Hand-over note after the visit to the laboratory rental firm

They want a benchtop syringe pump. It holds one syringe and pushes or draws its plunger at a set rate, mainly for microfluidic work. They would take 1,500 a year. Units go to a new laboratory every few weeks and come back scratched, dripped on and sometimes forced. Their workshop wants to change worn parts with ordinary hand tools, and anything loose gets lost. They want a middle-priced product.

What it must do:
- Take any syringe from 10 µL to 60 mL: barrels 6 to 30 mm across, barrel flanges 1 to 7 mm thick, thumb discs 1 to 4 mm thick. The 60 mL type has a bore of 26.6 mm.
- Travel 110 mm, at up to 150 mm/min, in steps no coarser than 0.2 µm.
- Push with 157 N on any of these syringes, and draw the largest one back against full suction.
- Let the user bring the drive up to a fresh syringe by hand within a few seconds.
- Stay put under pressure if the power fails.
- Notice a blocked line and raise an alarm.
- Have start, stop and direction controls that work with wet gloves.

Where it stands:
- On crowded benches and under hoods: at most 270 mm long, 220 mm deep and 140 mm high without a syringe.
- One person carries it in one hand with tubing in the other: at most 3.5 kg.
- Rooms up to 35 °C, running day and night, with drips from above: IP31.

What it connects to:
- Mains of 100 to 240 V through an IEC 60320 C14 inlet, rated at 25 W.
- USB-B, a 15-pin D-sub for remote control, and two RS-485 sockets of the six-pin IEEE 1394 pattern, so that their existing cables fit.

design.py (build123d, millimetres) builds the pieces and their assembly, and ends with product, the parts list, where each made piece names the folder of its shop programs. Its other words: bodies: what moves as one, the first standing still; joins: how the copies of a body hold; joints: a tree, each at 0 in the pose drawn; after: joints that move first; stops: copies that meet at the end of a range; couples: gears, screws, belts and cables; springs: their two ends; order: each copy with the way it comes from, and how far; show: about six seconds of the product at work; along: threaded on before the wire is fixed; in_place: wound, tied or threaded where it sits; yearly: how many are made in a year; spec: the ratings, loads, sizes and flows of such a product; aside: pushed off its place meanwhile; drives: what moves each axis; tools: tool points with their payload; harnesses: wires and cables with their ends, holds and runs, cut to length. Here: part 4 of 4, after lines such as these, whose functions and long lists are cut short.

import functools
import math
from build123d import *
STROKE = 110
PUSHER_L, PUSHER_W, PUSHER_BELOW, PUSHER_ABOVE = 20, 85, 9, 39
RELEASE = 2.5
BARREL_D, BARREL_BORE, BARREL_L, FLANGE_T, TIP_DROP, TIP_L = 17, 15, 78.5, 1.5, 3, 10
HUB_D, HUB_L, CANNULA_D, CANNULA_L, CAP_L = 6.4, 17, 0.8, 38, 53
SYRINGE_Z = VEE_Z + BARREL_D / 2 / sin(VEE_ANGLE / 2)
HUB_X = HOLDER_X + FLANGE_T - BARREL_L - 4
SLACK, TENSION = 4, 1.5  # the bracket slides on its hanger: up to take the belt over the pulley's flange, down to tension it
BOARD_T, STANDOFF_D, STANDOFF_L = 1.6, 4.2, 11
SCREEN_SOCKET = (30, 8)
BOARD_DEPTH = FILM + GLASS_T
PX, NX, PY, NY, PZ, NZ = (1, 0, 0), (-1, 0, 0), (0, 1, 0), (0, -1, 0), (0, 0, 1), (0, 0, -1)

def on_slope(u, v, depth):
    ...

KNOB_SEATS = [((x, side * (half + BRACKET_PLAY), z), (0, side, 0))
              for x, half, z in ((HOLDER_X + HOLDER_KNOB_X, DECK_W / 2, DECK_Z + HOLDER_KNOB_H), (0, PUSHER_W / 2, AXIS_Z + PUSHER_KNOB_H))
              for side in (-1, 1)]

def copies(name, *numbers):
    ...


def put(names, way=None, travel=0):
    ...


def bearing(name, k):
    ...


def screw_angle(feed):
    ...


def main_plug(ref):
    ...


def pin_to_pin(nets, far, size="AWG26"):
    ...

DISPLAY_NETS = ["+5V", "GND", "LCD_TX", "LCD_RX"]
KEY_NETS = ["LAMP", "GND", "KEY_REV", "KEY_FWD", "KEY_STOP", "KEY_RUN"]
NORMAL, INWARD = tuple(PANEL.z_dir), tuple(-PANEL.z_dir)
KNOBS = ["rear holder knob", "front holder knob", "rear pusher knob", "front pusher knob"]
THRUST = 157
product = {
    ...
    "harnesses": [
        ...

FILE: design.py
        {"name": "Display", "after": "Board screw-1",
         "ends": {"main": main_plug("J4"),
                  "screen": {"on": "Display-1", "by": "JST PH 4", "at": tuple(on_slope(*SCREEN_SOCKET, BOARD_DEPTH + BOARD_T + 6).position), "out": INWARD, "row": PX}},
         "runs": [{"via": ["main", 110, [12, 62, 42], [4, 76, 32], "screen"], "cover": "twisted"}],
         "wires": pin_to_pin(DISPLAY_NETS, "screen")},
        {"name": "Keys", "after": "Board screw-1",
         "ends": {"main": main_plug("J5"), "keys": {"board": "Key board-1", "ref": "J1"}},
         "runs": [{"via": ["main", 120, [-50, 72, 33], [-92, 70, 26], "keys"], "cover": "ties"}],
         "wires": pin_to_pin(KEY_NETS, "keys")},
    ],
    "order": [
        # Each knob is moulded over its bolt, not pushed on
        *[{"group": name, "steps": [put(f"Knob bolt-{k}"), put(f"Wing knob-{k}", way, 15)]} for k, (name, (_, way)) in enumerate(zip(KNOBS, KNOB_SEATS), 1)],
        # A worn half nut comes out the same way: with the pusher off its rods, button, gland and keeper are unscrewed.
        {"group": "pusher", "steps": [
            put("Pusher-1"), put("Backing bush-1", NX, 8), put("Nut spring-1", PY, 70), put("Half nut-1", PY, 60), put("Keeper screw-1", NX, 12),
            put(copies("Bush", 1, 2), NX, 8), put(copies("Bush", 3, 4), PX, 8),
            put("Plunger bracket-1", NX, 25), put("@rear pusher knob", NY, 20), put("@front pusher knob", PY, 20),
            put(copies("Knob stop", 3, 4), PX, 15), put("Warning label-1", PZ, 5)]},
        # Thread, half nut and rods get PTFE grease. The screw goes through the pusher with the half nut pressed in by its stud.
        {"group": "carriage", "steps": [
            put("@pusher"), {**put("Lead screw-1", NX, 110), "aside": {"Half nut-1": [0, -RELEASE, 0]}},
            put("Button gland-1", PY, 12), put("Release button-1", PY, 15)]},
        {"group": "pulley", "steps": [put("Screw pulley-1"), put("Large set screw-2", NY, 10)]},
        {"group": "end", "steps": [put("End block-1"), put(bearing("Bearing", 1), NX, 10), put("Key magnet-1", NY, 10)]},
        # The rods guide the screw's plain end into seal and pulley, so the feed thread never meets the lip. The lock nut takes 1.5 N m.
        {"group": "slide", "steps": [
            put("Holder block-1"), put("Shaft seal-1", NX, 50), put("@pulley", NZ, 30), {"put": ["Belt-1"], "in_place": "threaded"},
            put("Barrel bracket-1", PX, 30), put("@rear holder knob", NY, 20), put("@front holder knob", PY, 20),
            put(copies("Knob stop", 1, 2), PZ, 15),
            put(copies("Guide rod", 1, 2), PX, 20), put("Stop collar-1", PX, 170), put("Collar screw-1", PZ, 15), put("@carriage", PX, 130),
            put("Spacer-1", NX, 30), *[put(bearing("Fixed bearing", k), NX, 30) for k in (1, 2)], put("Lock nut-1", NX, 15),
            put("Bearing retainer-1", NX, 15), put("Large set screw-1", NZ, 15), put("@end", PX, 30), put(copies("End screw", 1, 2), PX, 15)]},
        {"group": "base", "steps": [put("Slide base-1"), put(copies("Dowel", 1, 2, 3, 4), PZ, 12)]},
        {"group": "drive", "steps": [
            put("Motor bracket-1"), put(["Motor body-1", "Motor shaft-1"], PX, 50), put(copies("Motor screw", 1, 2, 3, 4), NX, 10),
            put("Stall disc-1", NX, 25), put("Disc screw-1", NZ, 25), put("Motor pulley-1", NX, 20),
            put("Small set screw-1", NZ, 25), put("Small set screw-2", NY, 25),
            put("Stall sensor-1", PY, 25), put(copies("Sensor screw", 1, 2), NX, 15)]},
        {"group": "screen", "steps": [
            put("Display frame-1"), put(copies("Key standoff", 1, 2, 3, 4), INWARD, 10), put("Display-1", NORMAL, 15),
            put(copies("Display screw", 1, 2, 3, 4), INWARD, 10), put("Key board-1", NORMAL, 15),
            put(copies("Key board screw", 1, 2), NORMAL, 10), put("Keypad-1", NORMAL, 10)]},
        {"group": "top", "steps": [
            put("Shell-1"), put(copies("Insert", 1, 2), NZ, 10), put("Panel seal-1", NZ, 55), put("Travel scale-1", PZ, 10), put("Deck gasket-1", PZ, 10),
            put("@screen", NZ, 70), put(copies("Frame screw", 1, 2, 3, 4), NZ, 60), put("Front overlay-1", NORMAL, 10), put("Light pipe-1", NORMAL, 10),
            put("@base", NZ, 80), put("@slide", PZ, 50), put(copies("Block screw", 1, 2, 3, 4, 5, 6), NZ, 80),
            # The motor's pulley goes into the slack belt. The bracket is then pulled along its hanger with 30 N, and locked through the rear opening.
            {"put": ["@drive"], "path": [[0, 0, SLACK], [12, 0, 0], [0, 0, -70]]},
            put("Motor hanger-1", NZ, 70), put(copies("Hanger screw", 1, 2), NZ, 70), put(copies("Bracket screw", 1, 2), NY, 35),
            put(copies("Pillar", 1, 2, 3, 4), NZ, 70),
            put(["Syringe barrel-1", "Syringe plunger-1"], PZ, 40), put("Needle-1", NX, 10), put("Needle cap-1", NX, 55),
            put("Clamp post-1", PZ, 75), put("Clamp plate-1", PZ, 15), put("Clamp knob-1", PZ, 12),
            put("Clamp spring-1", NZ, 80), put("Post washer-1", NZ, 50), put("Post nut-1", NZ, 50)]},
        {"group": "ports", "steps": [
            put("Port board-1"), put(["USB socket-1", "Control socket-1", *copies("Bus socket", 1, 2)], PZ, 10),
            put(copies("Board angle", 1, 2), PZ, 10), put(copies("Angle screw", 1, 2), NZ, 10)]},
        put("Bottom plate-1"),
        put([*copies("Board standoff", 1, 2, 3, 4, 5), "Earth stud-1", "Clip stud-1"], NZ, 20),
        {"put": ["@ports"], "path": [[0, 7, 0], [0, 0, 45]]},
        put(copies("Panel screw", 1, 2), NY, 10), put("Board screw-5", PZ, 10), put("Rear overlay-1", NY, 10),
        put(copies("Jack post", 1, 2), NY, 10), put(["Mains inlet-1", "Mains rocker-1"], NY, 40),
        put("Power supply-1", PZ, 50), put(copies("Supply washer", 1, 2), NZ, 10), put(copies("Supply screw", 1, 2), NZ, 10),
        put("Clip screw-1", NZ, 12), put(copies("Cable clip", 1, 2), PZ, 12), put(copies("Clip nut", 1, 2), PZ, 10),
        *[put(f"{name}-{k}", PZ, 20) for k in (1, 2, 3) for name in ("Lock washer", "Earth nut")],
        put("Main board-1", PZ, 20), put(copies("Board screw", 1, 2, 3, 4), PZ, 10),
        put("@top", PZ, 60), put(["Pillar screw-1", "Sunk screw-1"], NZ, 12),
        put(copies("Foot", 1, 2, 3, 4) + copies("Foot bush", 1, 2, 3, 4), NZ, 10), put(copies("Foot screw", 1, 2, 3, 4), NZ, 15),
        put("Rating plate-1", NZ, 5), put("Caution label-1", NY, 10),
    ],
    "show": [
        {"move": {"clamp.slide": 12, "release": RELEASE}, "seconds": 0.6},
        {"move": {"clamp.slide": 0, "release": 0}, "seconds": 0.6},
        {"light": True, "seconds": 0.2},
        {"move": {"screw": screw_angle(22)}, "seconds": 1.4, "steady": True},
        {"move": {"screw": screw_angle(-33)}, "seconds": 3.6, "steady": True},
    ],
    "spec": {
        "grams": 2950, "volts": 230, "watts": 25, "ip": 31,
        "size": [None, 196, None],
        # 2.8 bar is the rated thrust on a 60 mL syringe
        "flows": [{"of": "water", "bar": 2.8, "in": [HUB_X + 12, 0, SYRINGE_Z], "out": [HUB_X - HUB_L - CANNULA_L + 1, 0, SYRINGE_Z - TIP_DROP], "bore": 0.4}],
        "work": [{"drive": "motor", "by": "motor", "out": "feed", "travel": STROKE, "newtons": THRUST, "rated": 130}],
        "loads": [{"on": "Pusher-1", "newtons": THRUST, "way": PX, "at": [-PUSHER_L / 2, 0, SYRINGE_Z]}],
    },
}
